**Background**
A start-up sells mowing equipment to contractors who cut rough grass and scrub on road banks and ditches. People now do this on foot, close to the blades on ground where they slip. The start-up needs a radio-controlled tracked flail mower. The first five machines must be with contractors before next season, then 60 a year.

**Goals**
- Cut at least 700 mm wide, at heights from 30 mm or less to 100 mm or more.
- Climb and mow banks of 1 in 2 (27 degrees) and drive at 6 km/h on the level.
- Press on wet ground with no more than 30 kPa on average.
- Work two hours at full load without a refill or recharge.
- Carry and raise a front tool up to 100 kg heavier than the mowing head.
- Stop all drives within 1 s of a stop command or lost radio link, even if software fails; the cutter is at rest within 7 s.
- Keep thrown stones in at the front and rear.

**Constraints**
- Up to 800 kg ready for work; one crane hook must lift it.
- Up to 2.3 m long with the head down, 1.4 m wide and 1.25 m high, to fit the contractors' trailers.
- 12 V on board, to suit their chargers.
- Outdoor use in dust, rain and wet grass.
- Parts and labour up to €18,000 a machine.
- The maker is a sheet-metal and welding shop with two welders. One-off tooling may cost €15,000 in all.

# The design

**What a 1 in 2 bank asks**

I reckon with 660 kg dry, about 700 kg with oil and petrol, so 6.9 kN. On the bank 3.1 kN pulls downhill and 6.1 kN presses on the ground. Turning on the spot at a grip of 0.7 adds about 0.9 kN a track (0.7 x 6.9 x 0.81 / 4, over a gauge of 1.07 m). For the crane hook I take 7.4 kN; with a tool 100 kg heavier it is 7.8 kN, and the stresses under 12 rise by 6%.

**Decisions: ground, power and cut**

1. **Long rubber tracks.** At 800 kg and 30 kPa, four wheels 180 mm wide would each need a 360 mm long footprint. Two 180 mm tracks with 810 mm on the ground give 6.9 / (2 x 0.18 x 0.81) = 24 kPa.

2. **Petrol engine and hydraulics.** Two hours at 18 kW from a battery is 36 kWh, about €9,000 at €250/kWh, or half the cost aim. An 18 kW air-cooled V-twin burns about 8 L/h, so a 22 L tank lasts over two hours. Hoses take power to a head that swings, and the pumps, motors and valves are bought.

3. **A head that reaches between the tracks.** A head as wide as the tracks would have to stand wholly in front of them. Its rear now overlaps them by 237 mm; with 20 mm of clearance that makes 2.31 m, over the limit. At 14 kW a metre it would also want 17.5 kW at the rotor. The chosen head is 860 mm over its end plates, between tracks 890 mm apart. Its hammers cover 21 x 34 + 90 = 804 mm.

**Decisions: track units**

4. **Travel drives.** Each sprocket has 11 teeth at 72 mm pitch; 150 rpm gives 7.1 km/h. Rated torque of 450 Nm at 126 mm gives 3.6 kN a track, against 1.55 + 0.9 = 2.5 kN for turning on the bank. The bought drive contains motor, reducer, bearings and a spring brake that holds without current.

5. **Rollers and tension.** Four rollers a side turn on sealed 6204 bearings; the middle two share a rocker that tilts 7 degrees each way. The idler's spring is fitted at 31 mm x 196 N/mm = 6.1 kN. Reversing at rated torque loads the idler with 3.57 x (1 + cos 48°) = 6.0 kN, so it only just stays put; at peak torque it gives about 10 mm. It has 15 mm of recoil for stones.

6. **Bolted track units.** Square stubs slide into two 60 mm cross tubes under a folded 5 mm tub. Screws take up their play. Each welder can build a unit on the bench.

**Decisions: lift and flail head**

7. **Lift.** Two cylinders of 50/25 mm pull the head up. At 140 bar they give 2 x 20.6 kN on a shortest lever of 113 mm, or 4.7 kNm. A head of about 170 kg plus 100 kg at 0.69 m needs 1.8 kNm, and the lift frame itself about 0.1 kNm. The arms are 8 mm S355, on 25 mm hardened pins in greased bronze bushes.

8. **Float.** Unaided, about 3.2 kN rests on the ground roller and robs the tracks of grip. Holding 16 bar in the cylinders (4.7 kN at 158 mm) leaves about 1.3 kN. The tracks then hold 0.7 x (6.1 - 1.3) = 3.4 kN, against 3.1 kN.

9. **Rotor.** A 12 cm³ gear motor drives it through a 1:1 belt at about 3,000 rpm. A motor in line with the rotor would stick out low down, in the cuttings; this one sits 362 mm above the axis. A jack screw sets the belt.

10. **Hammers.** Each of the 22 has an eye 40 mm wide. A flat 12 mm plate would give its bush less than a third of that width. At 1,320 a year, investment casting in 42CrMo4 earns its wax tool.

11. **Height and guards.** The end plates have four holes for each roller bracket, for cuts of about 20, 60, 96 and 124 mm. The hood and the head's back have matching rows for visor and rear flap. The visor carries 29 chains at 28 mm pitch. Each has eight links and ends 9 mm above the ground at the lowest cut; with seven it would end 30 mm up, 10 mm above the hammer tips, and stones could fly out there.

**Decisions: cage, hoses and stop circuit**

12. **Roof rails carry the hook.** The eye stands over the centre of gravity as I reckon it; about 200 mm further back, on the level part of the roof, the machine would hang 15 degrees nose down and swing as it lifts off. Each rail takes 3.7 kN, 130 mm from the front hoop and 610 mm from the rear one: 0.40 kNm if simply supported. A 32 x 5 mm tube sees 160 MPa, which leaves room below S355's 355 MPa for jolts; a 2.5 mm wall would see 250 MPa. Two wedges on the sloping rails hold the eye's bar level, 40 mm clear of the oil cooler.

    The 20 mm eye sees about 90 MPa. Its bar, also 20 mm thick, sees 165 MPa beside the eye's slots; at 16 mm it would be 260 MPa. The front hoop takes 3.05 kN from each rail, 270 mm inside its feet: 0.82 kNm if the feet could slide. Its 38 x 6 mm tube then sees 195 MPa; a 2.5 mm wall would see 355 MPa.

13. **Hoses.** The rotor's three hoses are tied at a shelf on the head, then hang free to the frame for the whole stroke. Port blocks bring the travel ports inside the tub, where a spanner has room.

14. **Stopping.** Two relays, each fed through its own contacts of the stop button and receiver, cut the valves, pumps and ignition without software. The rotor motor then pumps against 120 bar, a brake of 23 Nm.

**Making, at 60 a year**

- Frames, lift, head and oil tank: S235 and S355, laser-cut, folded and welded. This needs no dies, which serves the cost aim.
- Cross tubes, stubs and guides: sawn box tube. Hoops and rails: bent tube; the rails are notched to sit on the hoops.
- Wheels, axles, pins and bushes: turned. Lift pins are hardened and ground.
- Pivot tubes are bored and rotor journals ground after welding, which would pull them out of line.
- Side panels, front cover and rear guard: 2 mm DC01, laser-cut and powder-coated; all but the flat front cover are folded.
- Fuel tank: rotationally moulded HDPE. Its mould and the hammers' wax tool are the main tooling.
- Bought: engine, pumps, drives, tracks, cylinders, valves, cooler, radio and bearings.

**Assembly and service**

1. Pin the lift frame and cylinders to the tub.
2. Fit the valve block, then lower in engine and pumps on their cradle and rubber mounts.
3. Fit oil tank, receiver, battery and control box.
4. Bolt on the cage with fuel tank, cooler and rear guard.
5. Build the track units, slide their stubs into the cross tubes, fit the port blocks, then pin and clamp the stubs.
6. Bolt the finished head to the toolbar with six M12 bolts.
7. Lay hoses and cables, fill, bleed, test every stop and close the panels.

For service, ball valves lock the raised head, each hammer bolt draws out toward the rotor's middle, and the side panels come off with M6 screws.

**Check against the brief**

| Target | Verdict |
|---|---|
| Cut 700 mm wide | Met: 804 mm |
| Heights 30 to 100 mm | Met: about 20 to 124 mm |
| 1 in 2 bank | To be tested; not shown on paper, as it needs a grip of 3.1 / 4.8 = 0.65 and my 0.7 is a guess. Grip on wet grass must be measured before release; if it falls short, the float needs more pressure, which can help only down to a grip of about 3.1 / 6.1 = 0.5 |
| 6 km/h | Met by calculation: 7.1 km/h |
| 30 kPa | Met: 24 kPa on average |
| Two hours | To be tested; about 2.7 h |
| 100 kg heavier tool | Lift met: 4.7 kNm against 1.9 kNm; forward balance with the tool raised and facing down the bank must be worked out, then tested |
| Drives off in 1 s, cutter at rest in 7 s | To be tested; estimates 0.5 s and about 6 s |
| Stones kept in | To be tested |
| 800 kg | About 700 kg; to be weighed. The heavier tool makes it 800 kg, with nothing to spare, so parts must be lightened if the scales show more |
| One crane hook | Missed so far: rails, eye and hoops hold on paper (195 MPa at most, or 207 MPa with the heavier tool, against 355 MPa), but the front hoop's feet, the 5 mm tub sides that they pull on and the cage's welds must be worked out to the same margin, and the whole then load-tested |
| 2.3 x 1.4 x 1.25 m | Met: 2.05 x 1.25 x 1.08 m |
| 12 V | Met: battery, starter, valve coils, fan and radio are all 12 V |
| Outdoor use | To be tested; rolling bearings and plugs are sealed, bronze bushes greased |
| 60 a year, five before next season | Not shown: the two welders' hours and the delivery times of tooling and bought units must be worked out, then checked on the first five |
| €18,000 and €15,000 tooling | Not costed; petrol power, folded sheet and bought hydraulics serve them, but parts, labour and both tools must be priced and added up before release |

Weak spots, all still open; the buyer has yet to say whether the first two will do:
- The tracks run outside the cut and flatten grass there, so passes must overlap.
- With the rotor at full load, the engine has little power left for climbing, so the machine must mow slowly up the bank. How slowly has to be worked out before release.
- If float pressure is lost on the bank, about 3.2 kN rests on the roller and the tracks may slide. The operator must raise the head before stopping there. After a stall or a lost link nobody can. A lost link cuts the current to the lift's lower valve, which shuts and keeps the pressure in the cylinders; the controller must shut it after a stall too, once the engine's oil switch shows no pressure. The software for that isn't in the model yet, and the hold has to be tested on wet grass.

To the buyer: the model that follows doesn't yet have cage feet, cage welds and tub sides that are worked out for the crane hook. They must be, and made stronger where the sums ask for it, before I release it for building.

design.py (build123d, millimetres) builds the pieces and their assembly, and ends with product, the parts list, where each made piece names the folder of its shop programs. Its other words: bodies: what moves as one, the first standing still; joins: how the copies of a body hold; joints: a tree, each at 0 in the pose drawn; stops: copies that meet at the end of a range; loops: pins that close a linkage; couples: gears, screws, belts and cables; rolls: how it runs on the floor; springs: their two ends; cables: drawn only; order: each copy with the way it comes from, and how far; show: about six seconds of the product at work; along: threaded on before the wire is fixed; bends: pressed aside as the other moves; yearly: how many are made in a year; spec: the ratings, loads, sizes and flows of such a product; drives: what moves each axis; tools: tool points with their payload. Part 1 of 5:

FILE: design.py
"""Radio-controlled tracked flail mower. x runs to the rear, y to the right side, z up; the head stands raised."""

import math

from build123d import *


SIDES = (-1, 1)  # left, right; the right side repeats the left
CLEAR = {6: 6.6, 8: 9, 10: 11, 12: 13.5, 16: 17.5}  # clearance holes, ISO 273 medium
PITCH = {3: 0.5, 4: 0.7, 5: 0.8, 6: 1, 8: 1.25, 10: 1.5, 12: 1.75, 16: 2, 27: 2, 42: 2}
HEX = {6: (10, 4), 8: (13, 5.3), 10: (16, 6.4), 12: (18, 7.5), 16: (24, 10)}  # ISO 4017: across flats, height of the head
NUT = {6: (5.2, 7), 8: (6.8, 9.2), 10: (8.4, 11.4), 12: (10.8, 14.4), 16: (14.8, 19.6)}  # height of the hexagon, and with the nylon ring
WELD_NUT = {6: (11, 5), 8: (14, 6.5), 10: (17, 8), 12: (19, 10)}  # DIN 929: across flats, height
WASHER_T, NIPPLE_TAP = 1.6, 6  # ISO 7089 M8; grease nipple DIN 71412
PAD, PAD_FITTED = (200, 30, 10), 7  # foam strip over battery and fuel tank
LEAD = 0.5  # lead-in chamfer of turned pieces
FORK_PLAY = 0.5  # an axle is so much shorter than the folded or welded fork that takes it, and its bolts draw the fork in

# Rubber track 180 x 72 x 35
TRACK_Y, TRACK_W, LINKS = 535, 180, 35
CARCASS, TREAD_H, CORD = 20, 18, 2
GUIDE_H, GUIDE_IN, GUIDE_OUT = 26, 14, 28
WINDOW_L, WINDOW_W = 42, 26

# Sprocket and travel drive
SPROCKET, SPROCKET_R, SPROCKET_T, TEETH = (430, 162), 124, 20, 11
TOOTH_H, TOOTH_ROOT, TOOTH_TIP = 18, 32, 14
DRUM_D, DRUM_END, HUB_FLANGE_D, HUB_PCD, HUB_SCREWS = 146, 80, 190, 170, 8
SPIGOT_D, DRIVE_PCD, DRIVE_BOLTS, DRIVE_BACK = 140, 168, 6, 140
DRIVE_PORTS = ((-66, 18), (66, 18), (-22, 10), (22, 10))  # place and hose of two G1/2, the case drain and the brake
PORT_NECK, PORT_NECK_UP, PORT_ROOM, PORT_SCREWS = (96, 34, 22), 53, 6, ((-28, 48), (28, 48))  # the port block's neck, and its room in the tub's window
HUB_PLUGS, HUB_PLUG_PCD = (110, 200), 100
MOTOR_PLATE_T, MOTOR_PLATE_R, MOTOR_PLATE_NOSE = 15, 100, 140

# Rollers, idler and bogie
WHEEL_D, ROLLER_W, ROLLER_BARREL_D, IDLER_W, WHEEL_HUB_D, WHEEL_HUB_W = 140, 90, 76, 24, 64, 84
ROLLER_Z = TREAD_H + CARCASS + WHEEL_D / 2
ROLLER_X = (-382, 193)
IDLER = (-492, 230)
BOGIE, BOGIE_ARM, BOGIE_SWING = (-90, 120), 98, 7
BEARING_BORE, BEARING_D, BEARING_W, BEARING_SPAN = 20, 47, 14, 52  # 6204-2RS
BEARING_PRESS = 0.015  # on the ring that turns (N7, m5); the wheels' rings go in with retaining compound
AXLE_D, AXLE_TAP, AXLE_THREAD = 25, 12, 24
ROCKER_T, ROCKER_GAP, ROCKER_HORN, ROCKER_TUBE_D, ROCKER_BUSH_D, ROCKER_BUSH_L, ROCKER_BUSH_FLANGE = 6, 94, 70, 36, 25, 20, 1.5
ROCKER_TUBE_L = ROCKER_GAP + 2 * (ROCKER_T - 1)
ROCKER_BUSH_BORE = BEARING_BORE + 0.1  # before it is pressed in

# Track beam and tensioner
BEAM_W, BEAM_T, BEAM_R = 120, 6, 8
BEAM_X, BEAM_Z, BEAM_HEEL = (-412, 276), (91, 205), 300
BEAM_END_T, IDLER_NOTCH = 8, 40
BEAM_GAP = BEAM_W - 2 * BEAM_T
NOTCH_W, NOTCH_TOP = 30, 147
GUIDE_X, GUIDE_SIZE, GUIDE_WALL = (-301, -74), 50, 4
GUSSET_X, GUSSET_T = (-198, -88), 8
FORK_H, FORK_T, FORK_L, BRIDGE_T = 36, 10, 85, 12
SLIDER_SIZE, SLIDER_WALL, SLIDER_L = 40, 3, 295
RECOIL = 15  # frees 25 of track, too little for it to ride over the sprocket's teeth
SPRING_D, SPRING_FITTED = 32, 274  # 6.1 kN fitted and 9.0 kN at the stop; reversing loads the fork with 6.0 kN at rated and 8.0 kN at peak torque
SLEEVE_COLLAR, SLEEVE_FLANGE, SLEEVE_BORE = 8, 30, 16.5
CAGE_PIN_D, CAGE_PIN_Y = 6, 13.5  # two pins behind the sleeve's collar cage the spring in the slider
CAGE_PIN_AT = SPRING_FITTED + SLEEVE_COLLAR + CAGE_PIN_D / 2
ROD_D, ROD_L, ROD_END, ROD_LUG_X, ROD_LUG_T = 16, 600, 295, 260, 10
SLIDER_X = IDLER[0] + FORK_L + BRIDGE_T
SLEEVE_L = SLIDER_L - SPRING_FITTED + RECOIL + SLEEVE_FLANGE
SLEEVE_END = SLIDER_X + SPRING_FITTED + SLEEVE_L

# Chassis
CROSS_X, CROSS_Z, CROSS_SIZE, CROSS_WALL, CROSS_L = (-285, 105), 140, 60, 4, 920
STUB_SIZE, STUB_WALL, STUB_L, STUB_BOLT_Y, CLAMP_Y = 50, 5, 280, 330, 425
BEAM_ENDS = (BEAM_X[1], *(x + BEAM_END_T / 2 for x in CROSS_X))  # at the motor plate, and behind each stub
STUB_HOLE = TRACK_Y - BEAM_W / 2 - STUB_BOLT_Y
TUB_X, TUB_Y, TUB_T, TUB_R = (-315, 630), 384, 5, 6
TUB_Z = CROSS_Z + CROSS_SIZE / 2
FLOOR = TUB_Z + TUB_T
TUB_END_T, TUB_END_H = 10, 50
LUG_Y, LUG_T = 246, 10
STRINGER_H, STRINGER_L = 50, CROSS_X[1] - CROSS_X[0] - CROSS_SIZE

# Lift
PIVOT, CYLINDER_BASE = (-100, 215), (-100, 375)
LIFT_Y, ARM_T, ARM_GAP = 315, 8, 76
LIFT_RANGE = (-31, 8)  # the cylinders' stroke ends
PIN_D, PIN_PLAY, PIN_GROOVE_D, PIN_TAIL = 25, 0.1, 19, 12
PIN_WASHER = (44, 4)  # DIN 440 M12
BUSH_PRESS = 0.07  # it closes the bush's bore by 0.05
KEEPER_T, KEEPER_REACH = 5, 32
PIVOT_TUBE_D, PIVOT_TUBE_L, BUSH_D, BUSH_L, BUSH_FLANGE = 48, 121, 32, 25, 2.5
BUSH_BORE = PIN_D + 0.2
WEB_T, WEB_AT, ARM_BOLT = 6, 310, (248, 174)
ARM_THROAT = (465, 16, 100)  # u, v and radius: it clears the tub's floor with the cylinders fully out
CYLINDER_D, CYLINDER_BORE, CYLINDER_ROD, CYLINDER_CLOSED, STROKE, BARREL_L = 60, 50, 25, 378, 100, 312
TOOLBAR_T, TOOLBAR_W, TOOLBAR_SPAN = 8, 800, (18, 345)

# Flail head: u to the rear and v up from the rotor's axis, with the skids level
ROTOR, HEAD_TILT = (-743, 461), 22
ROD_PIN = (242, 248)
HEAD_Y, END_T = 422, 8  # inner face and thickness of the end plates
END_FRONT = ((-256, 90, 10), (-108, 231, 10))
END_REAR = ((166, 231), (312, 30, 10), (425, 25, 15), (425, -112, 15), (290, -118, 15), (250, -78, 15), (191, -78, 15), (122, -142, 10), (-250, -142, 10))
TOWER = ((-138, 202), (-138, 468, 12), (90, 468, 15), (115, 231))
SPARE_HOLES = ((-202, -59), (-202, -80), (-202, -101), (-114, -81))
SMALL_HOLE = (-44, -106)
HOOD_T, HOOD_R, HOOD_TOP, HOOD_FRONT = 4, 5, 225, -246
VISOR_ROOT, VISOR_L, VISOR_DROP = (HOOD_FRONT - HOOD_T, 10), 170, 13
# Roller, visor and rear flap go into the same one of their four holes. The cuts are 20, 60, 96 and 124; the chains then end 9, 38, 57 and 65 above the ground,
# and the flap 13, 11, 11 and 19 from the roller
HEIGHTS, BOLT_EDGE = 4, 14
VISOR_Y, VISOR_BOLT_V, VISOR_STEP, VISOR_BOLT_Y = HEAD_Y - 1, 68, 36, (-360, -120, 120, 360)
BACK_TOP, BACK_LEAN, BACK_L, BACK_T, BACK_R, HOOK_L, HOOK_Y, LIP_SHOULDER = (104, 306), 36, 340, 5, 6, 70, 410, -35
HITCH_BOLTS = [(s, y) for s in (140, 290) for y in (-200, 0, 200)]
CHEEK_T, SHELF_T, SHELF_U, SHELF_Y = 6, 4, (45, 150), (-330, 100)
RIB_U, RIB_T, RIB_H, DOUBLER_U, DOUBLER_T = 88, 6, 224, (45, 145), 4
SKID_T, SKID_SOLE, SKID_TOP, SKID_U = 10, -200, -110, (-248, 134)
RUNNER_T, RUNNER_W, RUNNER_R, RUNNER_Y, RUNNER_U = 8, 30, 16, 421, (-190, 56)  # it lies outside the hammers' sweep
RUNNER_NOSE, RUNNER_TAIL = (30, 88), (50, 62)
SKID_BOLTS = ((-226, -126), (-100, -126), (65, -126))
STRAP_T, STRAP_W, STRAP_RISE, STRAP_U, STRAP_BOLTS = 5, 40, 26, (-161, -100, -62, 70, 126, 189), (-139, 167)
CHAINS, CHAIN_PITCH, CHAIN_LINKS, LINK_WIRE, LINK_PITCH, LINK_W, CHAIN_ROD_D, EAR_T = 29, 28, 8, 5, 21, 19, 8, 6
FLAP_T, FLAP_W, FLAP_END, FLAP_BOLT_V, FLAP_STEP, FLAP_BOLT_Y, FLAP_STRIP_T = 6, 800, -88, 0, 22, (-384, -128, 128, 384), 4

# Rotor
ROTOR_D, ROTOR_WALL, ROTOR_L, DISC_Y, DISC_T, DISC_SEAT = 114.3, 6, 808, 348, 20, 104
SEAT_PLAY = 0.1  # of a disc or hub in its bored tube, and of a pilot in its housing
HALF_SPIRAL = (0, 90, 210, 300, 45, 150, 240, 15, 105, 195, 330)  # from the middle outward; their forces cancel
WEIGHT_Y, WEIGHT_ANGLE, WEIGHT_H, WEIGHT_SPAN = 396, 170, 12, 60  # 50 g at each end cancel the spirals' couple, and are ground to suit at balancing
STATION_ANGLES = [*(angle + 180 for angle in reversed(HALF_SPIRAL)), *HALF_SPIRAL]
STATIONS, STATION_PITCH, BOLT_R = len(STATION_ANGLES), 34, 85
ROTOR_LUG_T, HAMMER_BOLT_HOLE, HAMMER_BUSH_D, HAMMER_BUSH_L, HAMMER_BOLT_L, HAMMER_SHANK = 8, 16.25, 26, 42, 80, 56
ROTOR_LUG_GAP = HAMMER_BUSH_L + 0.2
EYE_D, EYE_W, EYE_BORE, HAMMER_T, HAMMER_ARM, HAMMER_BLADE, HAMMER_W, HAMMER_BEND, BEVEL = 46, 40, 26.5, 12, 72, 40, 90, 55, 35
JOURNAL_D, ROTOR_BEARING_D, ROTOR_BEARING_W, SEAL_LAND_D, SEAL_D, SEAL_W = 35, 72, 28, 45, 65, 8  # sealed 22207, dirt seal 45 x 65 x 8
FLOAT = 3  # the left bearing slides in its seat; a ring fills this room at the right
CAP_RING, CAP_RING_FITTED, CAP_FLANGE_D = 4, 3.2, 84  # O-ring 72 x 4
HOUSING_FLANGE_D, HOUSING_FLANGE_T, HOUSING_D, HOUSING_L, HOUSING_PCD = 132, 14, 90, 49, 108
PILOT, BEARING_COVER_T = 4, 6  # cap and cover reach through the end plates, and centre the housings
PULLEY_D, PULLEY_W, PULLEY_Y, PULLEY_BORE, KEY = 130, 35, 446, 30, (8, 7, 28)  # SPA 125-2; key DIN 6885
KEY_DEPTH, PULLEY_WASHER_T, COUNTERSINK_D, POST_THREAD = 4, 6, 18, 18
MOTOR, MOTOR_FLANGE, MOTOR_PCD, MOTOR_NOSE_D, MOTOR_NOSE_L = (-55, 362), (102, 82), 80, 42, 22
KEY_HOLES, KEY_HOLE_D = 6, 14  # through the pulley, for a key on the motor's screws
BELT_SLACKEN, BELT_TAKE_UP = 22, 30
JACK_V, JACK_OUT, JACK_L, JACK_LUG = 262, 10, 120, (32, 20, 10)
COVER_U, COVER_V, COVER_T, POST_D, POST_L, POSTS = (-134, 85), (-85, 466), 2, 16, 72, ((-113, 170), (62, 200))

# Ground roller
GROUND_D, GROUND_WALL, GROUND_L, GROUND_HUB_L, GROUND_SEAT = 101.6, 4, 796, 28, 95
GROUND_FLOAT = 1  # the left bearing slides so far each way on the axle
GROUND = (290, SKID_SOLE + GROUND_D / 2)
BRACKET_T, BRACKET_PIVOT, BRACKET_R, BRACKET_ANGLE, BRACKET_STEP = 10, (400, -70), 85, 146, 13

# Cage
HOOP_D, RAIL_D, TUBE_WALL, ROOF_WALL, FRONT_WALL, HOOP_R, RAIL_R = 38, 32, 2.5, 5, 6, 76, 120  # the front hoop takes most of the crane's pull
HOOP_Y, LEAN = 405, (215, 295)  # the upper legs go in and up by LEAN
FRONT_X, FRONT_KNEE, REAR_X, REAR_KNEE, REAR_FOOT = -200, 580, 540, 700, 170
ROOF = REAR_KNEE + LEAN[1]
RAIL_Y, RAIL_KNEE_X = 135, 85
LOOP_X, LOOP_SHOULDER, LOOP_Z, LOOP_PLATE_T, LOOP_BOLT_Y = 830, 935, 200, 8, 38
FOOT_Z, FOOT_T, FOOT_BOLT_X, FOOT_BOLT_Y, FOOT_BRACKET = 342, 8, 36, 415, (120, 40, 4, 44)
CAGE_GUSSET_T, CAGE_BOLTS = 10, ((465, 262), (500, 295))
TAB_L, TAB_W, TAB_T, TAB_HOLE = 34, 30, 6, 19
EYE_X, EYE_Z, EYE_BAR, EYE_WEDGE_T, EYE_ROD_D, EYE_R, EYE_H, EYE_SPLAY = -70, 970, (50, 300, 20), 10, 20, 30, 98, 15  # over the centre of gravity
BEACON_X, BEACON_PLATE_L = 285, 90
BEACON_BOLTS, BEACON_THREAD = ((-25, 0), (25, 0)), 11
AERIAL = (-22, 80)  # on the beacon's plate

# Panels
PANEL_T, PANEL_R, PANEL_INSET, PANEL_BOTTOM, PANEL_SLOPE, PANEL_LIP = 2, TAB_T / 2, 24, 300, 374, 18
LOW_TABS, HIGH_TABS, COVER_TABS = ((FRONT_X, 479), (REAR_X, 376), (REAR_X, 592)), (104, 290), (150, 290)
GUARD_Y, GUARD_Z, GUARD_TABS = 170, (282, 712), (360, 670)
GUARD_FRONT = 714  # leaves the engine room to move on its rubber mounts
GUARD_SLIT = 480
STOP_AT, KEY_SWITCH_AT, SWITCH_HOLE = (-45, 640), (45, 640), 22.5  # on the rear guard, between the loops
SIGHT_HOLE, COVER_NOTCH = 44, (275, 75)  # in the front cover

# Tanks
FUEL_X, FUEL_Y, FUEL_Z, FUEL_R, FUEL_WALL, STRAP_GROOVE = (410, 785), 165, (706, 930), 45, 4, 4
NECK_BORE, NECK_PITCH, NECK_THREAD, GASKET_T, GASKET_FITTED = 42, 4, 14, 2.5, 2
HANGER_Z = FUEL_Z[1] + PAD_FITTED
FILLER_X, FILLER_D, FILLER_BORE, FILLER_H, FUEL_TAP, TAP_TURN = 700, 60, 48, 18, (722, -100), -60
FUEL_TAP_D, TAP_HOLE, TAP_FLANGE, PICKUP = 12, 22, 3, (530, 60)
FUEL_STEP = (750, 10)
HANGER_X, HANGER_T, HANGER_L, TANK_STRAP_T, TANK_STRAP_W, EAR_Y, EAR_END = (432, 612), 5, 48, 3, 30, 184, 196
OIL_X, OIL_L, OIL_Y, OIL_Z, OIL_T, OIL_R = 15, 350, 190, (490, 730), 4, 5
OIL_FOOT, OIL_EDGE, OIL_SIDE_L, OIL_BOLT_X, OIL_BOLT_Y = 38, 42, OIL_L + 30, 135, 216
LEG_WINDOW, LEG_WINDOW_Z, TRIM_T, TRIM_GRIP = (160, 100, 25), FLOOR + 85, 2, 8
BOSS_D, BOSS_L, BOSS_TAP, STUD_L, SUCTION_TAP, SUCTION_BOSS_D = 46, 20, 27, 16, 42, 60  # ports M27 x 2 and M42 x 2 to ISO 9974
SUCTION, CHARGE_SUCTION, CASE_DRAIN, OIL_DRAIN = (-60, -130), (-72, 100), (33, -156), (-115, 150)  # in the floor
MOTOR_DRAIN, SIGHT_GLASS = (100, 540), (0, 674)  # in the front wall; the glass stands at the oil's level
OIL_FILLER, FILTER, BAFFLE_Y = (150, -150), (145, 115), -20
FILTER_PAD, FILTER_HOLE, FILTER_BOLT_Y = (80, 130, 10), 66, 48
HATCH, HATCH_SIZE, HATCH_RIM, HATCH_RING_T = (OIL_X, 0), (160, 310), 24, 10
HATCH_BOLTS = [(i * (HATCH_SIZE[0] - HATCH_RIM) / 2, j * (HATCH_SIZE[1] - HATCH_RIM) / 6) for i in (-1, 0, 1) for j in (-3, -1, 1, 3) if i or abs(j) == 3]

# Engine and pumps
PTO_X, CRANK_H = 370, 134
MOUNT_D, MOUNT_H, MOUNT_X, MOUNT_Y = 60, 45, (195, 575), 130
CRADLE_X, CRADLE_Y, CRADLE_T = (160, 606), 165, 10
CRANK_Z = FLOOR + MOUNT_H + CRADLE_T + CRANK_H
ENGINE_FEET = [(x, y) for x in (30, 160) for y in (-140, 140)]
BELL_L, BELL_PCD, BELL_PILOT, SAE_A_PILOT, SAE_A_BOLTS, PILOT_L = 120, 165.1, 146.05, 82.55, 106.4, 6  # SAE J609 at the engine, SAE A at the pumps
CRANK_D, PUMP_SHAFT_D, PUMP_L = 28.575, 19.05, 250
COOLER_SPAN, COOLER_TABS = (60, 345), (90, 250)  # along the sloping rails

# Valves and electrics
VALVE, VALVE_BOLTS = (-235, 0), ((0, -110), (0, 110))
BATTERY, BATTERY_SIZE = (150, -304), (238, 129, 200)
BATTERY_STRAP_T, BATTERY_STRAP_W, BATTERY_STRAP_R, BATTERY_BOLT_X, BATTERY_PLAY, TRAY_H = 3, 40, 5, 144, 0.5, 30
BOX, BOX_SIZE, BOX_FEET = (55, 402), (180, 130, 50), ((-72, 73), (72, 73), (-72, -73), (72, -73))
BOARD_SIZE, BOARD_T, BOARD_H, BOARD_HOLES = (150, 100), 1.6, 9, ((-70, -45), (70, -45), (70, 0), (70, 45), (0, 45), (-70, 45))
HEADER_PEG = (6.17, 3.01)  # the two pegs of the supply's Mega-Fit header
RECEIVER, RECEIVER_FEET = (60, 440), ((-75, 0), (75, 0))
FLOOR_BOLTS = [*((OIL_X + i * OIL_BOLT_X, j * OIL_BOLT_Y) for i in SIDES for j in SIDES), *((VALVE[0] + x, VALVE[1] + y) for x, y in VALVE_BOLTS)]
BATTERY_BOLTS = [(BATTERY[0] + s * BATTERY_BOLT_X, BATTERY[1]) for s in SIDES]


# ---------------------------------------------------------------- sketches and places

def way(degrees):
    return Vector(math.cos(math.radians(degrees)), math.sin(math.radians(degrees)))


def rounded(points, closed=True):
    """Lines through the points (Vector, radius), with an arc at each corner that has a radius."""
    corners = []
    for k, (p, r) in enumerate(points):
        if not r:
            corners.append((p, None, p))
            continue
        a, b = (points[k - 1][0] - p).normalized(), (points[(k + 1) % len(points)][0] - p).normalized()
        half = math.radians(a.get_angle(b)) / 2
        corners.append((p + a * (r / math.tan(half)), p + (a + b).normalized() * (r / math.sin(half) - r), p + b * (r / math.tan(half))))
    edges = []
    for k, (start, middle, end) in enumerate(corners):
        if middle is not None:
            edges.append(Edge.make_three_point_arc(start, middle, end))
        following = corners[(k + 1) % len(corners)][0]
        if (closed or k < len(corners) - 1) and (following - end).length > 1e-6:
            edges.append(Edge.make_line(end, following))
    return Wire(edges)


def upward(face):
    return face if face.normal_at().Z > 0 else -face


def outline(*points):
    """A face through corners (x, y) or (x, y, radius)."""
    return upward(Face(rounded([(Vector(p[0], p[1]), p[2] if len(p) > 2 else 0) for p in points])))


def turned(*points):
    """The half section of a turned piece through corners (diameter, z) or (diameter, z, chamfer), in the plane XZ."""
    spots, corners = [Vector(p[0] / 2, 0, p[1]) for p in points], []
    for k, p in enumerate(spots):
        edge = points[k][2] if len(points[k]) > 2 else 0
        corners += [p + (q - p).normalized() * edge for q in (spots[k - 1], spots[(k + 1) % len(spots)])] if edge else [p]
    return Face(Wire.make_polygon(corners))


def mirrored(*half):
    """The corners of a turned section that is the same at both ends, from those of its upper half, inside first."""
    return [*half, *((p[0], -p[1], *p[2:]) for p in reversed(half))]


def tapped_end(size, z, depth):
    """Corners of a blind tapped hole in the end at z, from the drill's point outward."""
    core, drilled = size - PITCH[size], depth + 3 * PITCH[size]
    return [(0, z - drilled - core / 2 * math.tan(math.radians(20))), (core, z - drilled), (core, z - depth), (size, z - depth), (size, z)]


def folded(points, t, r):
    """The section of a sheet t thick about a line through the points, bent at the inside radius r (or a corner's own)."""
    spots, sides = [Vector(p[0], p[1]) for p in points], {1: [], -1: []}
    ways = [(b - a).normalized() for a, b in zip(spots, spots[1:])]
    for k, p in enumerate(spots):
        before, after = ways[max(k - 1, 0)], ways[min(k, len(ways) - 1)]
        left = Vector(-before.Y - after.Y, before.X + after.X) / (1 + before.dot(after))
        inside, turn = points[k][2] if len(points[k]) > 2 else r, before.cross(after).Z
        for side in sides:
            sides[side].append((p + left * (side * t / 2), 0 if abs(turn) < 1e-9 else inside if turn * side > 0 else inside + t))
    return upward(Face(rounded(sides[1] + sides[-1][::-1])))


def wrap(wheels, grow=0):
    """The closed line round circles (x, y, radius) that are listed anticlockwise; it starts on the first."""
    circles, normals, edges = [(Vector(x, y), r + grow) for x, y, r in wheels], [], []
    for (a, ra), (b, rb) in zip(circles, circles[1:] + circles[:1]):
        normals.append(math.degrees(math.atan2((b - a).Y, (b - a).X) - math.acos((ra - rb) / (b - a).length)))
    for k, (centre, r) in enumerate(circles):
        start, sweep = normals[k - 1], (normals[k] - normals[k - 1]) % 360
        following, radius = circles[(k + 1) % len(circles)]
        edges.append(Edge.make_three_point_arc(*(centre + way(start + sweep * f) * r for f in (0, 0.5, 1))))
        edges.append(Edge.make_line(centre + way(normals[k]) * r, following + way(normals[k]) * radius))
    return edges


def hull(*circles):
    return upward(Face(Wire(wrap(circles))))


def holes(d, *points):
    with Locations(*[(p[0], p[1]) for p in points]):
        Circle(d / 2, mode=Mode.SUBTRACT)


def ring(pcd, count, start=0):
    return [tuple(way(start + 360 * k / count) * (pcd / 2))[:2] for k in range(count)]


def grid(dx, dy):
    return [(i * dx / 2, j * dy / 2) for i in SIDES for j in SIDES]


def facing(origin, z_dir, x_dir=None):
    """A place whose z axis points along z_dir."""
    return Plane(origin, x_dir or ((0, 1, 0) if abs(Vector(z_dir).normalized().X) > 0.99 else Vector(1, 0, 0) - Vector(z_dir).normalized() * Vector(z_dir).normalized().X), z_dir).location


def across(point, y, side):
    """A place at (x, z) = point whose z axis points to that side."""
    return facing((point[0], y, point[1]), (0, side, 0))


def rod(d, start, end, mode=Mode.ADD):
    """A round bar, or a bore, between two points."""
    add(Solid.make_cylinder(d / 2, (Vector(end) - Vector(start)).length, Plane(start, z_dir=Vector(end) - Vector(start))), mode=mode)


def block(x, y, z, mode=Mode.ADD):
    """A block between two values on each axis."""
    add(Solid.make_box(x[1] - x[0], y[1] - y[0], z[1] - z[0], Plane((x[0], y[0], z[0]))), mode=mode)


def box_section(w, h, wall):
    with BuildSketch() as section:
        RectangleRounded(w, h, 2 * wall)
        RectangleRounded(w - 2 * wall, h - 2 * wall, wall, mode=Mode.SUBTRACT)
    return section.sketch


def bent_tube(points, d, wall, radius):
    """A tube (a rod, without a wall) along the points, with bends of one radius."""
    path = rounded([(Vector(p), radius if 0 < k < len(points) - 1 else 0) for k, p in enumerate(points)], closed=False)
    with BuildPart() as tube:
        with BuildSketch(Plane(points[0], z_dir=Vector(points[1]) - Vector(points[0]))):
            Circle(d / 2)
            if wall:
                Circle(d / 2 - wall, mode=Mode.SUBTRACT)
        sweep(path=path)
    return tube.part


HEAD = Pos(ROTOR[0], 0, ROTOR[1]) * Rot(0, HEAD_TILT, 0)


def from_head(u, y, v):
    return (HEAD * Pos(u, y, v)).position


def on_back(s, out=0):
    """(u, v) at s down the head's sloping back, and out behind its middle."""
    return tuple(Vector(BACK_TOP) + way(BACK_LEAN - 90) * s + way(BACK_LEAN) * out)[:2]


def back_plane(out):
    """The plane of the head's back: x runs down it, y across, z to the rear."""
    (u, v), down, rear = on_back(0, out), way(BACK_LEAN - 90), way(BACK_LEAN)
    return Plane((u, 0, v), (down.X, 0, down.Y), (rear.X, 0, rear.Y))


def on_visor(s, up=0):
    """(u, v) at s along the visor from its root, and up from its middle."""
    return tuple(Vector(VISOR_ROOT) - way(VISOR_DROP) * s + way(VISOR_DROP + 90) * up)[:2]


def crease(x):
    """Height of the side panels' crease, which runs from knee to knee of the hoops."""
    return FRONT_KNEE + (x - FRONT_X) * (REAR_KNEE - FRONT_KNEE) / (REAR_X - FRONT_X)


def loop_z(x):
    """Height of the rails and of the loops behind them."""
    return ROOF - max(x - REAR_X, 0) * (ROOF - LOOP_SHOULDER) / (LOOP_X - REAR_X)


HEAD_PIVOT = (HEAD.inverse() * Pos(PIVOT[0], 0, PIVOT[1])).position
HEAD_PIVOT = (HEAD_PIVOT.X, HEAD_PIVOT.Z)
CHAIN_ROD = on_visor(VISOR_L - 20, HOOD_T / 2 + CHAIN_ROD_D / 2)
CHAIN_Y = [(k - (CHAINS - 1) / 2) * CHAIN_PITCH for k in range(CHAINS)]
BRACKET_HOLES = [tuple(Vector(BRACKET_PIVOT) + way(BRACKET_ANGLE + k * BRACKET_STEP) * BRACKET_R)[:2] for k in range(HEIGHTS)]
VISOR_ROWS, FLAP_ROWS = [[top - k * step for k in range(HEIGHTS)] for top, step in ((VISOR_BOLT_V, VISOR_STEP), (FLAP_BOLT_V, FLAP_STEP))]
HOUSING_SCREWS = [tuple(way(a) * (HOUSING_PCD / 2))[:2] for a in (12, 168, 192, 348)]  # under the strap
MOTOR_BOLTS = [p for p in ring(MOTOR_PCD, KEY_HOLES, 30) if abs(p[0]) > 1]
BOGIE_X = (BOGIE[0] - BOGIE_ARM, BOGIE[0] + BOGIE_ARM)
TRACK_WHEELS = [(*SPROCKET, SPROCKET_R), (*IDLER, WHEEL_D / 2), (ROLLER_X[0], ROLLER_Z, WHEEL_D / 2)]
CREASE = Vector(REAR_X - FRONT_X, 0, REAR_KNEE - FRONT_KNEE)
LEG = Vector(0, *LEAN).normalized()  # up the left upper legs
SLOPE = Plane((FRONT_X, -HOOP_Y, FRONT_KNEE), CREASE, CREASE.cross(LEG))  # through both of them
RAIL_SLOPE = Plane((FRONT_X, 0, FRONT_KNEE + LEAN[1]), (RAIL_KNEE_X - FRONT_X, 0, REAR_KNEE - FRONT_KNEE), (FRONT_KNEE - REAR_KNEE, 0, RAIL_KNEE_X - FRONT_X))
TAB_REACH = HOOP_D / 2 + TAB_HOLE
GUARD_X = LOOP_X - RAIL_D / 2
GUARD_TAB_Y = RAIL_Y - math.sqrt((RAIL_D / 2) ** 2 - (RAIL_D / 2 - TAB_T) ** 2)
STRAP_X = [x + HANGER_L - TANK_STRAP_W / 2 - 3 for x in HANGER_X]


def slope_tab(x, s, side=-1):
    """The place of a panel tab s up the upper leg of the hoop at x: its x axis leaves the tube, z points outward."""
    along = LEG.cross(SLOPE.z_dir) * (1 if x == FRONT_X else -1)
    origin = Vector(x, -HOOP_Y, crease(x)) + LEG * s + along * (HOOP_D / 2)
    return Plane(*(Vector(v.X, -side * v.Y, v.Z) for v in (origin, along, SLOPE.z_dir))).location


def cover_tab(s, side):
    """The place of a front cover tab s up the front hoop's upper leg."""
    inward = Vector(0, -side * LEG.Z, -LEG.Y)
    return Plane(Vector(FRONT_X, side * (HOOP_Y - s * LEG.Y), FRONT_KNEE + s * LEG.Z) + inward * (HOOP_D / 2), inward, (-1, 0, 0)).location


# ---------------------------------------------------------------- track units

def make_track_beam():
    (front, rear), (low, top) = BEAM_X, BEAM_Z
    y, web = (BEAM_W - BEAM_T) / 2, top - BEAM_T / 2
    with BuildPart() as beam:
        with BuildSketch(Plane.YZ.offset(front)):
            add(folded([(-y, low), (-y, web), (y, web), (y, low)], BEAM_T, BEAM_R))
        extrude(amount=BEAM_HEEL - front)
        with BuildSketch(Plane.XZ):
            add(outline((front, low), (BEAM_HEEL, low, 4), (rear, top - 22), (rear, top), (front, top)))
            holes(CLEAR[AXLE_TAP], *[(x, ROLLER_Z) for x in ROLLER_X], BOGIE)
            with Locations(*[(x, low) for x in BOGIE_X]):
                SlotOverall(2 * (NOTCH_TOP - low), NOTCH_W, rotation=90, mode=Mode.SUBTRACT)
        extrude(amount=BEAM_W, both=True, mode=Mode.INTERSECT)
        with BuildSketch(Plane.XY.offset(top)):  # room for the idler when it is backed off
            with Locations((front, 0)):
                RectangleRounded(2 * IDLER_NOTCH, IDLER_W + 10, 6)
        extrude(amount=-BEAM_T, mode=Mode.SUBTRACT)
    return beam.part


def make_beam_end():  # closes the channel where the motor plate or a stub pulls on it
    y, low, top = BEAM_GAP / 2, BEAM_Z[0], BEAM_Z[1] - BEAM_T
    with BuildPart() as end:
        with BuildSketch(Plane.YZ):
            add(outline((-y, low), (y, low), (y, top - BEAM_R), (y - BEAM_R, top), (BEAM_R - y, top), (-y, top - BEAM_R)))
        extrude(amount=-BEAM_END_T)
    return end.part


def make_motor_plate():
    nose = MOTOR_PLATE_NOSE - SPROCKET[0]
    with BuildPart() as plate:
        with BuildSketch(Plane.XZ):
            add(hull((0, 0, MOTOR_PLATE_R), (nose + 10, 18, 10), (nose + 10, -24, 10)))
            holes(38, (ROLLER_X[1] - SPROCKET[0], ROLLER_Z - SPROCKET[1]))  # room for a socket on the roller's bolt
            Circle(SPIGOT_D / 2, mode=Mode.SUBTRACT)
            holes(CLEAR[10], *ring(DRIVE_PCD, DRIVE_BOLTS))
        extrude(amount=MOTOR_PLATE_T / 2, both=True)
    return plate.part


def make_track_stub():
    with BuildPart() as stub:
        extrude(box_section(STUB_SIZE, STUB_SIZE, STUB_WALL), amount=STUB_L)
        with BuildSketch(Plane.YZ):
            with Locations((0, STUB_HOLE)):
                Circle(CLEAR[12] / 2)
        extrude(amount=STUB_SIZE, both=True, mode=Mode.SUBTRACT)
    return stub.part


def make_guide_tube():
    with BuildPart() as tube:
        extrude(box_section(GUIDE_SIZE, GUIDE_SIZE, GUIDE_WALL), amount=GUIDE_X[1] - GUIDE_X[0])
    return tube.part


def make_guide_gusset():
    reach = (BEAM_W - GUIDE_SIZE) / 2 - BEAM_T - BEAM_R
    with BuildPart() as gusset:
        with BuildSketch(Plane.YZ):
            add(outline((0, 0), (reach + 6, 0), (reach + 6, 8), (8, 40), (0, 40)))
        extrude(amount=GUSSET_T / 2, both=True)
    return gusset.part


def make_rod_lug():
    with BuildPart() as lug:
        with BuildSketch(Plane.YZ):
            add(outline((-42, -GUIDE_SIZE / 2), (42, -GUIDE_SIZE / 2), (18, 22, 10), (-18, 22, 10)))
            holes(CLEAR[ROD_D], (0, 0))
        extrude(amount=ROD_LUG_T)
    return lug.part


def make_fork_bar():
    with BuildPart() as bar:
        with BuildSketch(Plane.XZ):
            add(outline((-25, -FORK_H / 2, 4), (FORK_L, -FORK_H / 2), (FORK_L, FORK_H / 2), (-25, FORK_H / 2, 4)))
            holes(CLEAR[AXLE_TAP], (0, 0))
        extrude(amount=FORK_T / 2, both=True)
    return bar.part


def make_fork_bridge():
    with BuildPart() as bridge:
        with BuildSketch(Plane.YZ):
            RectangleRounded(ROCKER_GAP + 2 * FORK_T, SLIDER_SIZE + 4, 2)
        extrude(amount=BRIDGE_T)
    return bridge.part


def make_fork_slider():
    with BuildPart() as slider:
        extrude(box_section(SLIDER_SIZE, SLIDER_SIZE, SLIDER_WALL), amount=SLIDER_L)
        for s in SIDES:
            rod(CAGE_PIN_D, (-SLIDER_SIZE, s * CAGE_PIN_Y, CAGE_PIN_AT), (SLIDER_SIZE, s * CAGE_PIN_Y, CAGE_PIN_AT), Mode.SUBTRACT)
    return slider.part


def make_spring_sleeve():  # its collar bears on the cage pins, and its flange ends the recoil
    neck, flange = 2 * CAGE_PIN_Y - CAGE_PIN_D - 0.4, SLEEVE_L - SLEEVE_FLANGE
    with BuildPart() as sleeve:
        revolve(turned((SLEEVE_BORE, 0), (SPRING_D + 1, 0, 1), (SPRING_D + 1, SLEEVE_COLLAR), (neck, SLEEVE_COLLAR), (neck, flange), (SLIDER_SIZE, flange), (SLIDER_SIZE, SLEEVE_L, LEAD), (SLEEVE_BORE, SLEEVE_L)), Axis.Z)
    return sleeve.part


def wheel_bore():
    """The upper half of a wheel's bore: a shoulder and the seat of a 6204."""
    return [(BEARING_D - 7, BEARING_SPAN / 2), (BEARING_D - BEARING_PRESS, BEARING_SPAN / 2), (BEARING_D - BEARING_PRESS, WHEEL_HUB_W / 2, LEAD)]


def make_track_roller():
    dish, flange = WHEEL_D - 16, GUIDE_OUT + 3
    with BuildPart() as roller:
        revolve(turned(*mirrored(*wheel_bore(), (dish - 6, WHEEL_HUB_W / 2), (dish, ROLLER_W / 2), (WHEEL_D, ROLLER_W / 2, 2), (WHEEL_D, flange), (ROLLER_BARREL_D, flange))), Axis.Z)
    return roller.part


def make_idler():
    with BuildPart() as idler:
        revolve(turned(*mirrored(*wheel_bore(), (WHEEL_HUB_D, WHEEL_HUB_W / 2, 1), (WHEEL_HUB_D, IDLER_W / 2, 4), (WHEEL_D, IDLER_W / 2, 2))), Axis.Z)
    return idler.part


def axle(gap, span, relief=0):  # relief: the first shoulder is set back so far
    end = (gap - FORK_PLAY) / 2
    corners = mirrored(*tapped_end(AXLE_TAP, end, AXLE_THREAD), (BEARING_BORE, end, LEAD), (BEARING_BORE, span / 2), (AXLE_D, span / 2))
    with BuildPart() as shaft:
        revolve(turned(*((d, z + relief * (z == -span / 2), *edge) for d, z, *edge in corners)), Axis.Z)
    return shaft.part


def make_long_axle():
    return axle(BEAM_GAP, BEARING_SPAN)


def make_short_axle():
    return axle(ROCKER_GAP, BEARING_SPAN)


def collar(length):  # spaces the inner ring and shields the seal
    with BuildPart() as part:
        revolve(turned((BEARING_BORE + 0.1, 0), (28, 0), (28, 1), (BEARING_D - 1, 1), (BEARING_D - 1, 5, LEAD), (32, 5), (32, length, LEAD), (BEARING_BORE + 0.1, length)), Axis.Z)
    return part.part


LONG_COLLAR = (BEAM_GAP - FORK_PLAY - BEARING_SPAN) / 2 - BEARING_W


def make_long_collar():
    return collar(LONG_COLLAR)


def make_short_collar():
    return collar((ROCKER_GAP - FORK_PLAY - BEARING_SPAN) / 2 - BEARING_W)


def make_rocker():
    drop, swing = ROLLER_Z - BOGIE[1], math.radians(BOGIE_SWING)
    horn = (BEAM_Z[1] - BEAM_T - BEAM_R - BOGIE[1] - ROCKER_HORN * math.sin(swing)) / math.cos(swing) + 1  # meets the beam's bend
    with BuildPart() as rocker:
        with BuildSketch(Plane.XZ):
            add(outline((-BOGIE_ARM - 24, drop - 26, 12), (BOGIE_ARM + 24, drop - 26, 12), (BOGIE_ARM + 24, drop + 22, 12), (ROCKER_HORN, horn), (-ROCKER_HORN, horn), (-BOGIE_ARM - 24, drop + 22, 12)))
            holes(CLEAR[AXLE_TAP], (-BOGIE_ARM, drop), (BOGIE_ARM, drop))
            holes(ROCKER_TUBE_D + 0.4, (0, 0))
        extrude(amount=ROCKER_T / 2, both=True)
    return rocker.part


def rocker_tube(stock=0):
    with BuildPart() as tube:
        revolve(turned(*mirrored((ROCKER_BUSH_D - 2 * stock, ROCKER_TUBE_L / 2, LEAD + stock), (ROCKER_TUBE_D, ROCKER_TUBE_L / 2, LEAD))), Axis.Z)
        rod(NIPPLE_TAP, (0, 0, 0), (ROCKER_TUBE_D, 0, 0), Mode.SUBTRACT)
    return tube.part


def make_rocker_tube():
    return rocker_tube()


def bush(bore, d, length, flange_d, flange):
    """A flanged bronze bush, pressed into its seat; z = 0 lies under the flange."""
    with BuildPart() as part:
        revolve(turned((bore, -length, 0.3), (d + BUSH_PRESS, -length, LEAD), (d + BUSH_PRESS, 0), (flange_d, 0), (flange_d, flange), (bore, flange, LEAD)), Axis.Z)
    return part.part


def make_rocker_bush():
    return bush(ROCKER_BUSH_BORE, ROCKER_BUSH_D, ROCKER_BUSH_L, 32, ROCKER_BUSH_FLANGE)


ROCKER_PIN_L = BEAM_GAP - FORK_PLAY


def make_rocker_pin():
    with BuildPart() as pin:
        revolve(turned(*mirrored(*tapped_end(AXLE_TAP, ROCKER_PIN_L / 2, AXLE_THREAD), (BEARING_BORE - PIN_PLAY, ROCKER_PIN_L / 2, LEAD))), Axis.Z)
    return pin.part


def make_sprocket():
    root, tip = SPROCKET_R - 4, SPROCKET_R + TOOTH_H
    with BuildPart() as sprocket:
        with BuildSketch():
            Circle(SPROCKET_R)
            with PolarLocations(0, TEETH):
                add(outline((root, -TOOTH_ROOT / 2 - 1), (tip, -TOOTH_TIP / 2, 4), (tip, TOOTH_TIP / 2, 4), (root, TOOTH_ROOT / 2 + 1)))
            Circle(DRUM_D / 2, mode=Mode.SUBTRACT)
            holes(CLEAR[8], *ring(HUB_PCD, HUB_SCREWS))
        extrude(amount=SPROCKET_T / 2, both=True)
    return sprocket.part


# ---------------------------------------------------------------- chassis

def make_tub():
    (front, rear), y, floor = TUB_X, TUB_Y - TUB_T / 2, TUB_Z + TUB_T / 2
    x, top = CYLINDER_BASE[0], CYLINDER_BASE[1] + 40
    with BuildPart() as tub:
        with BuildSketch(Plane.YZ.offset(front)):
            add(folded([(-y, top), (-y, floor), (y, floor), (y, top)], TUB_T, TUB_R))
        extrude(amount=rear - front)
        with BuildSketch(Plane.XZ):
            add(outline((front, TUB_Z), (rear, TUB_Z), (rear, 255, 10), (REAR_X + 15, 255, 10), (REAR_X - 10, 325, 10), (x + 90, 325, 20), (x + 30, top, 20), (x - 25, top, 20),
                        (x - 50, FOOT_Z), (FRONT_X - 62, FOOT_Z), (front, 230, 10)))
            holes(PIN_D, PIVOT, CYLINDER_BASE)
            holes(CLEAR[10], *CAGE_BOLTS)
            with Locations((SPROCKET[0], SPROCKET[1] + PORT_NECK_UP)):  # window for the port blocks
                RectangleRounded(PORT_NECK[0] + 2 * PORT_ROOM, PORT_NECK[1] + 2 * PORT_ROOM, PORT_ROOM, mode=Mode.SUBTRACT)
        extrude(amount=TUB_Y, both=True, mode=Mode.INTERSECT)
        with BuildSketch(Plane.XY.offset(TUB_Z)):
            with Locations(*[(x, s * MOUNT_Y) for x in MOUNT_X for s in SIDES]):
                Circle(CLEAR[10] / 2)
            with Locations(*FLOOR_BOLTS, *BATTERY_BOLTS):
                Circle(CLEAR[8] / 2)
            with Locations((PTO_X + 90, 0), (-20, 0), OIL_DRAIN):  # drains; a socket reaches the tank's plug through the last
                Circle(30)
        extrude(amount=TUB_T, mode=Mode.SUBTRACT)
    return tub.part


def make_tub_end():
    y = TUB_Y - TUB_T
    with BuildPart() as end:
        with BuildSketch(Plane.YZ):
            add(outline((-y + 8, 0), (y - 8, 0), (y, 8), (y, TUB_END_H), (-y, TUB_END_H), (-y, 8)))
            holes(10, *[(s * RAIL_Y + k * LOOP_BOLT_Y, LOOP_Z - FLOOR) for s in SIDES for k in SIDES])
        extrude(amount=-TUB_END_T)
    return end.part


def make_cross_tube():
    with BuildPart() as tube:
        extrude(box_section(CROSS_SIZE, CROSS_SIZE, CROSS_WALL), amount=CROSS_L / 2, both=True)
        with BuildSketch(Plane.YZ):
            with Locations((0, -STUB_BOLT_Y), (0, STUB_BOLT_Y)):
                Circle(CLEAR[12] / 2)
        extrude(amount=CROSS_SIZE, both=True, mode=Mode.SUBTRACT)
        for s in SIDES:  # for the screws that take up the stubs' play
            rod(CLEAR[12], (0, 0, s * CLAMP_Y), (CROSS_SIZE, 0, s * CLAMP_Y), Mode.SUBTRACT)
    return tube.part


def make_stringer():  # under the floor: it leads a pivot lug's moment into both cross tubes
    with BuildPart() as bar:
        with BuildSketch():
            Rectangle(STRINGER_H, LUG_T)
        extrude(amount=STRINGER_L)
    return bar.part


def make_pivot_lug():
    x, top = CYLINDER_BASE
    with BuildPart() as lug:
        with BuildSketch(Plane.XZ):
            add(outline((x - 70, FLOOR), (x + 70, FLOOR), (x + 48, top + 36, 25), (x - 36, top + 36, 25)))
            holes(PIN_D, PIVOT, CYLINDER_BASE)
            holes(8, *[(p[0] + KEEPER_REACH, p[1]) for p in (PIVOT, CYLINDER_BASE)])
        extrude(amount=LUG_T / 2, both=True)
    return lug.part


def make_foot_bracket():
    w, h, wall, length = FOOT_BRACKET
    with BuildPart() as bracket:
        extrude(box_section(w, h, wall), amount=length)
        for s in SIDES:
            rod(CLEAR[10], (s * FOOT_BOLT_X, 0, FOOT_BOLT_Y - TUB_Y), (s * FOOT_BOLT_X, h, FOOT_BOLT_Y - TUB_Y), Mode.SUBTRACT)
    return bracket.part


def make_engine_cradle():
    with BuildPart() as cradle:
        with BuildSketch():
            add(outline((CRADLE_X[0], -CRADLE_Y, 20), (CRADLE_X[1], -CRADLE_Y, 20), (CRADLE_X[1], CRADLE_Y, 20), (CRADLE_X[0], CRADLE_Y, 20)))
            with Locations(((MOUNT_X[0] + MOUNT_X[1]) / 2, 0)):
                RectangleRounded(330, 170, 30, mode=Mode.SUBTRACT)
            holes(CLEAR[10], *[(x, s * MOUNT_Y) for x in MOUNT_X for s in SIDES])
            holes(CLEAR[10], *[(PTO_X + x, y) for x, y in ENGINE_FEET])
        extrude(amount=CRADLE_T)
    return cradle.part

# ---------------------------------------------------------------- lift frame, in the head's u and v

def make_toolbar():
    top, bottom = TOOLBAR_SPAN
    with BuildPart() as bar:
        with BuildSketch():
            with Locations(((top + bottom) / 2, 0)):
                RectangleRounded(bottom - top, TOOLBAR_W, 10)
            holes(CLEAR[12], *HITCH_BOLTS)
        extrude(amount=TOOLBAR_T)
    return bar.part


def lift_arm(keeper):
    (u, v), face = HEAD_PIVOT, BACK_T / 2 + TOOLBAR_T
    with BuildPart() as arm:
        with BuildSketch(Plane.XZ):
            add(outline(on_back(34, face), on_back(BACK_L, face), ARM_THROAT, (u + 34, v - 39, 34), (u + 34, v + 32, 34), (528, 66, 100), (262, 281, 25)))
            holes(PIVOT_TUBE_D + 0.4, HEAD_PIVOT)
            holes(PIN_D, ROD_PIN)
            if keeper:
                holes(8, (ROD_PIN[0], ROD_PIN[1] - KEEPER_REACH))
            else:
                holes(10, ARM_BOLT)
        extrude(amount=ARM_T / 2, both=True)
    return arm.part


def make_outer_arm():
    return lift_arm(False)


def make_inner_arm():
    return lift_arm(True)


WEB_START = Vector(on_back(WEB_AT, BACK_T / 2 + TOOLBAR_T))
WEB_LINE = Vector(HEAD_PIVOT) - WEB_START
WEB_SET_BACK = WEB_T / 2 * math.tan(math.radians(way(BACK_LEAN).get_angle(WEB_LINE)))  # its square end meets the toolbar along one edge


def make_arm_web():  # makes an H of each pair of arms, which holds the head sideways
    with BuildPart() as web:
        with BuildSketch():
            with Locations((WEB_SET_BACK, 0)):
                Rectangle(WEB_LINE.length - WEB_SET_BACK - PIVOT_TUBE_D / 2, ARM_GAP, align=(Align.MIN, Align.CENTER))
        extrude(amount=WEB_T / 2, both=True)
    return web.part


def pivot_tube(stock=0):
    with BuildPart() as tube:
        revolve(turned(*mirrored((BUSH_D - 2 * stock, PIVOT_TUBE_L / 2, LEAD + stock), (PIVOT_TUBE_D, PIVOT_TUBE_L / 2, LEAD))), Axis.Z)
        rod(NIPPLE_TAP, (0, 0, 0), (PIVOT_TUBE_D, 0, 0), Mode.SUBTRACT)
    return tube.part


def make_pivot_tube():
    return pivot_tube()


def make_pivot_bush():
    return bush(BUSH_BORE, BUSH_D, BUSH_L, 42, BUSH_FLANGE)


def lift_pin(grip, tapped=False):
    """z = 0 is the face that the keeper lies on."""
    d, groove, end = PIN_D - PIN_PLAY, KEEPER_T + 0.5, reversed(tapped_end(AXLE_TAP, grip, AXLE_THREAD)) if tapped else [(0, grip)]
    with BuildPart() as pin:
        revolve(turned((0, -PIN_TAIL), (d, -PIN_TAIL, 1), (d, -groove), (PIN_GROOVE_D, -groove), (PIN_GROOVE_D, 0), (d, 0), (d, grip, 1), *end), Axis.Z)
    return pin.part


PIVOT_GRIP, ROD_GRIP = TUB_Y - LUG_Y + LUG_T / 2 + 1, ARM_GAP + 2 * ARM_T + 1


def make_pivot_pin():
    return lift_pin(PIVOT_GRIP)


def make_rod_pin():  # a washer and a bolt close its outer end
    return lift_pin(ROD_GRIP, tapped=True)


def make_pin_keeper():
    with BuildPart() as keeper:
        with BuildSketch():
            add(outline((-12, -20, 3), (KEEPER_REACH + 13, -14, 8), (KEEPER_REACH + 13, 14, 8), (-12, 20, 3)))
            with Locations((-15, 0)):
                SlotCenterToCenter(30, PIN_GROOVE_D + 0.4, mode=Mode.SUBTRACT)
            holes(CLEAR[8], (KEEPER_REACH, 0))
        extrude(amount=-KEEPER_T)
    return keeper.part


# ---------------------------------------------------------------- flail head, in u and v

def end_plate(side):
    with BuildPart() as plate:
        with BuildSketch(Plane.XZ):
            add(outline(*END_FRONT, *END_REAR) if side < 0 else outline(END_FRONT[0], *TOWER, *END_REAR))
            holes(CLEAR[10], *SKID_BOLTS, BRACKET_PIVOT, *BRACKET_HOLES, *SPARE_HOLES)
            holes(CLEAR[8], *HOUSING_SCREWS, SMALL_HOLE)
            holes(ROTOR_BEARING_D + 0.2, (0, 0))
            if side < 0:
                holes(8, *[(u, 0) for u in STRAP_BOLTS])
            else:  # the rotor's shaft comes up through a slot, and the motor slides to tension the belt
                Rectangle(PULLEY_BORE + 6, -SKID_SOLE, align=(Align.CENTER, Align.MAX), mode=Mode.SUBTRACT)
                with Locations((MOTOR[0], MOTOR[1] + (BELT_TAKE_UP - BELT_SLACKEN) / 2)):
                    SlotCenterToCenter(BELT_SLACKEN + BELT_TAKE_UP, MOTOR_NOSE_D + 1, rotation=90, mode=Mode.SUBTRACT)
                    with Locations(*[(s * MOTOR_BOLTS[0][0], 0) for s in SIDES]):
                        SlotCenterToCenter(BELT_SLACKEN + BELT_TAKE_UP + 2 * MOTOR_BOLTS[0][1], CLEAR[8], rotation=90, mode=Mode.SUBTRACT)
        extrude(amount=END_T / 2, both=True)
        if side < 0:
            with Locations(*[across(p, -END_T / 2, side) for p in HOUSING_SCREWS]):  # ISO 10642 M8
                CounterSinkHole(CLEAR[8] / 2, COUNTERSINK_D / 2, END_T, 90)
    return plate.part


def make_left_end_plate():
    return end_plate(-1)


def make_right_end_plate():
    return end_plate(1)


def make_jack_lug():  # its screw pushes the motor up its slots
    w, out, t = JACK_LUG
    with BuildPart() as lug:
        with BuildSketch():
            add(outline((-w / 2, 0), (w / 2, 0), (w / 2, out, 6), (-w / 2, out, 6)))
            holes(8, (0, JACK_OUT))
        extrude(amount=t)
    return lug.part


HOOD_END = on_back((BACK_TOP[1] - HOOD_TOP + HOOD_T / 2 - BACK_T / 2 * way(BACK_LEAN).Y) / way(BACK_LEAN).X, -BACK_T / 2)[0] - HOOD_T * math.tan(math.radians(BACK_LEAN))


def make_head_hood():
    with BuildPart() as hood:
        with BuildSketch(Plane.XZ):
            add(folded([(HOOD_FRONT, VISOR_ROWS[-1] - BOLT_EDGE), (HOOD_FRONT, 91), (-106, HOOD_TOP), (HOOD_END, HOOD_TOP)], HOOD_T, HOOD_R))
        extrude(amount=HEAD_Y, both=True)
        with BuildSketch(Plane.YZ.offset(HOOD_FRONT)):  # a row of holes for each cutting height
            with Locations(*[(y, v) for y in VISOR_BOLT_Y for v in VISOR_ROWS]):
                Circle(CLEAR[8] / 2)
        extrude(amount=HOOD_T, both=True, mode=Mode.SUBTRACT)
    return hood.part


def make_visor():  # carries the chains
    u, v = on_visor(VISOR_L - 20)
    with BuildPart() as visor:
        with BuildSketch(Plane.XZ):
            add(folded([on_visor(VISOR_L), VISOR_ROOT, (VISOR_ROOT[0], VISOR_BOLT_V + BOLT_EDGE)], HOOD_T, HOOD_R))
        extrude(amount=VISOR_Y, both=True)
        with BuildSketch(Plane((u, 0, v), (way(VISOR_DROP).X, 0, way(VISOR_DROP).Y), (-way(VISOR_DROP).Y, 0, way(VISOR_DROP).X))):
            with Locations(*[(0, y) for y in CHAIN_Y]):
                SlotOverall(LINK_W + 8, LINK_WIRE + 1.5)
        extrude(amount=HOOD_T, both=True, mode=Mode.SUBTRACT)
        with BuildSketch(Plane.YZ.offset(VISOR_ROOT[0])):  # its flange is bolted to the hood
            with Locations(*[(y, VISOR_BOLT_V) for y in VISOR_BOLT_Y]):
                Circle(CLEAR[8] / 2)
        extrude(amount=HOOD_T, both=True, mode=Mode.SUBTRACT)
    return visor.part


LIP_U = on_back(BACK_L)[0]


def make_head_back():
    low = FLAP_ROWS[-1] - BOLT_EDGE
    with BuildPart() as back:
        with BuildSketch(Plane.XZ):
            add(folded([(BACK_TOP[0] + HOOK_L, BACK_TOP[1]), BACK_TOP, on_back(BACK_L), (LIP_U, low)], BACK_T, BACK_R))
        extrude(amount=HEAD_Y, both=True)
        with BuildSketch(back_plane(0)):  # the hook is narrower than the casing
            with Locations(*[(0, s * (HOOK_Y + 20)) for s in SIDES]):
                Rectangle(180, 40)
        extrude(amount=HOOK_L, both=True, mode=Mode.SUBTRACT)
        with Locations(*[back_plane(BACK_T / 2).location * Pos(s, y) for s, y in HITCH_BOLTS]):
            Hole(CLEAR[12] / 2, BACK_T)
        with BuildSketch(Plane.YZ.offset(LIP_U)):  # the lip passes between the roller's brackets, with a row of holes for each cutting height
            for s in SIDES:
                add(outline((s * FLAP_W / 2, low), (s * FLAP_W / 2, LIP_SHOULDER, BACK_T), (s * HEAD_Y, LIP_SHOULDER), (s * HEAD_Y, low)))
            with Locations(*[(y, v) for y in FLAP_BOLT_Y for v in FLAP_ROWS]):
                Circle(CLEAR[8] / 2)
        extrude(amount=BACK_T, both=True, mode=Mode.SUBTRACT)
    return back.part


def make_hitch_cheek():
    under = BACK_TOP[1] - BACK_T / 2
    with BuildPart() as cheek:
        with BuildSketch(Plane.XZ):
            add(outline(on_back(18, BACK_T / 2), on_back(BACK_L - 5, BACK_T / 2), on_back(BACK_L + 14, 55) + (4,), (BACK_TOP[0] + HOOK_L, under), (BACK_TOP[0] + 18, under)))
        extrude(amount=CHEEK_T / 2, both=True)
    return cheek.part


def make_hose_shelf():
    with BuildPart() as shelf:
        with BuildSketch():
            RectangleRounded(SHELF_U[1] - SHELF_U[0], SHELF_Y[1] - SHELF_Y[0], 8)
        extrude(amount=SHELF_T)
    return shelf.part


def make_hood_doubler():  # stiffens the hood in front of the hitch
    with BuildPart() as doubler:
        with BuildSketch():
            RectangleRounded(DOUBLER_U[1] - DOUBLER_U[0], 2 * HOOK_Y, 3)
        extrude(amount=DOUBLER_T)
    return doubler.part


def make_tower_rib():
    with BuildPart() as rib:
        with BuildSketch(Plane.YZ):
            add(outline((0, 0), (0, RIB_H), (-14, RIB_H, 4), (-150, 12, 4), (-150, 0)))
        extrude(amount=RIB_T / 2, both=True)
    return rib.part


def make_chain_ear():
    with BuildPart() as ear:
        with BuildSketch(Plane.XZ):
            add(hull((0, 0, 12), (28, -3, 8)))
            holes(CLEAR[CHAIN_ROD_D], (0, 0))
        extrude(amount=EAR_T / 2, both=True)
    return ear.part


RUNNER_TOE, RUNNER_HEEL = [Vector(u, SKID_SOLE + RUNNER_T / 2) for u in RUNNER_U]
RUNNER_LINE = [tuple(p)[:2] for p in (RUNNER_TOE + way(180 - RUNNER_NOSE[0]) * RUNNER_NOSE[1], RUNNER_TOE, RUNNER_HEEL, RUNNER_HEEL + way(RUNNER_TAIL[0]) * RUNNER_TAIL[1])]


def make_runner():
    with BuildPart() as runner:
        with BuildSketch(Plane.XZ):
            add(folded(RUNNER_LINE, RUNNER_T, RUNNER_R))
        extrude(amount=RUNNER_W / 2, both=True)
    return runner.part


def skid(side):
    (front, rear), top = SKID_U, -HOUSING_FLANGE_D / 2 - 2
    tongue = [(30, SKID_TOP), (30, top, 4), (-30, top, 4), (-30, SKID_TOP)] if side > 0 else []  # shuts the slot of the right end plate
    nose = (front, RUNNER_TOE.Y + (RUNNER_TOE.X - front) * math.tan(math.radians(RUNNER_NOSE[0])))
    tail = Vector(RUNNER_LINE[3]) + way(RUNNER_TAIL[0] + 90) * (RUNNER_T / 2)
    with BuildPart() as part:
        with BuildSketch(Plane.XZ.offset(-side * (HEAD_Y - SKID_T / 2))):
            add(outline(nose, *((u, v, RUNNER_R + RUNNER_T / 2) for u, v in RUNNER_LINE[1:3]), RUNNER_LINE[3], tuple(tail)[:2], (rear, SKID_TOP, 4), *tongue, (front, SKID_TOP, 4)))
            add(folded(RUNNER_LINE, RUNNER_T, RUNNER_R), mode=Mode.SUBTRACT)
            holes(10, *SKID_BOLTS)
        extrude(amount=SKID_T / 2, both=True)
    return part.part


def make_left_skid():
    return skid(-1)


def make_right_skid():
    return skid(1)


def make_bearing_strap():
    rises = (0, 0, STRAP_RISE, STRAP_RISE, 0, 0)
    with BuildPart() as strap:
        with BuildSketch():
            add(folded([(u, -STRAP_T / 2 - rise) for u, rise in zip(STRAP_U, rises)], STRAP_T, 6))
        extrude(amount=STRAP_W / 2, both=True)
        for u in STRAP_BOLTS:
            rod(CLEAR[8], (u, 0, 0), (u, -STRAP_T, 0), Mode.SUBTRACT)
    return strap.part
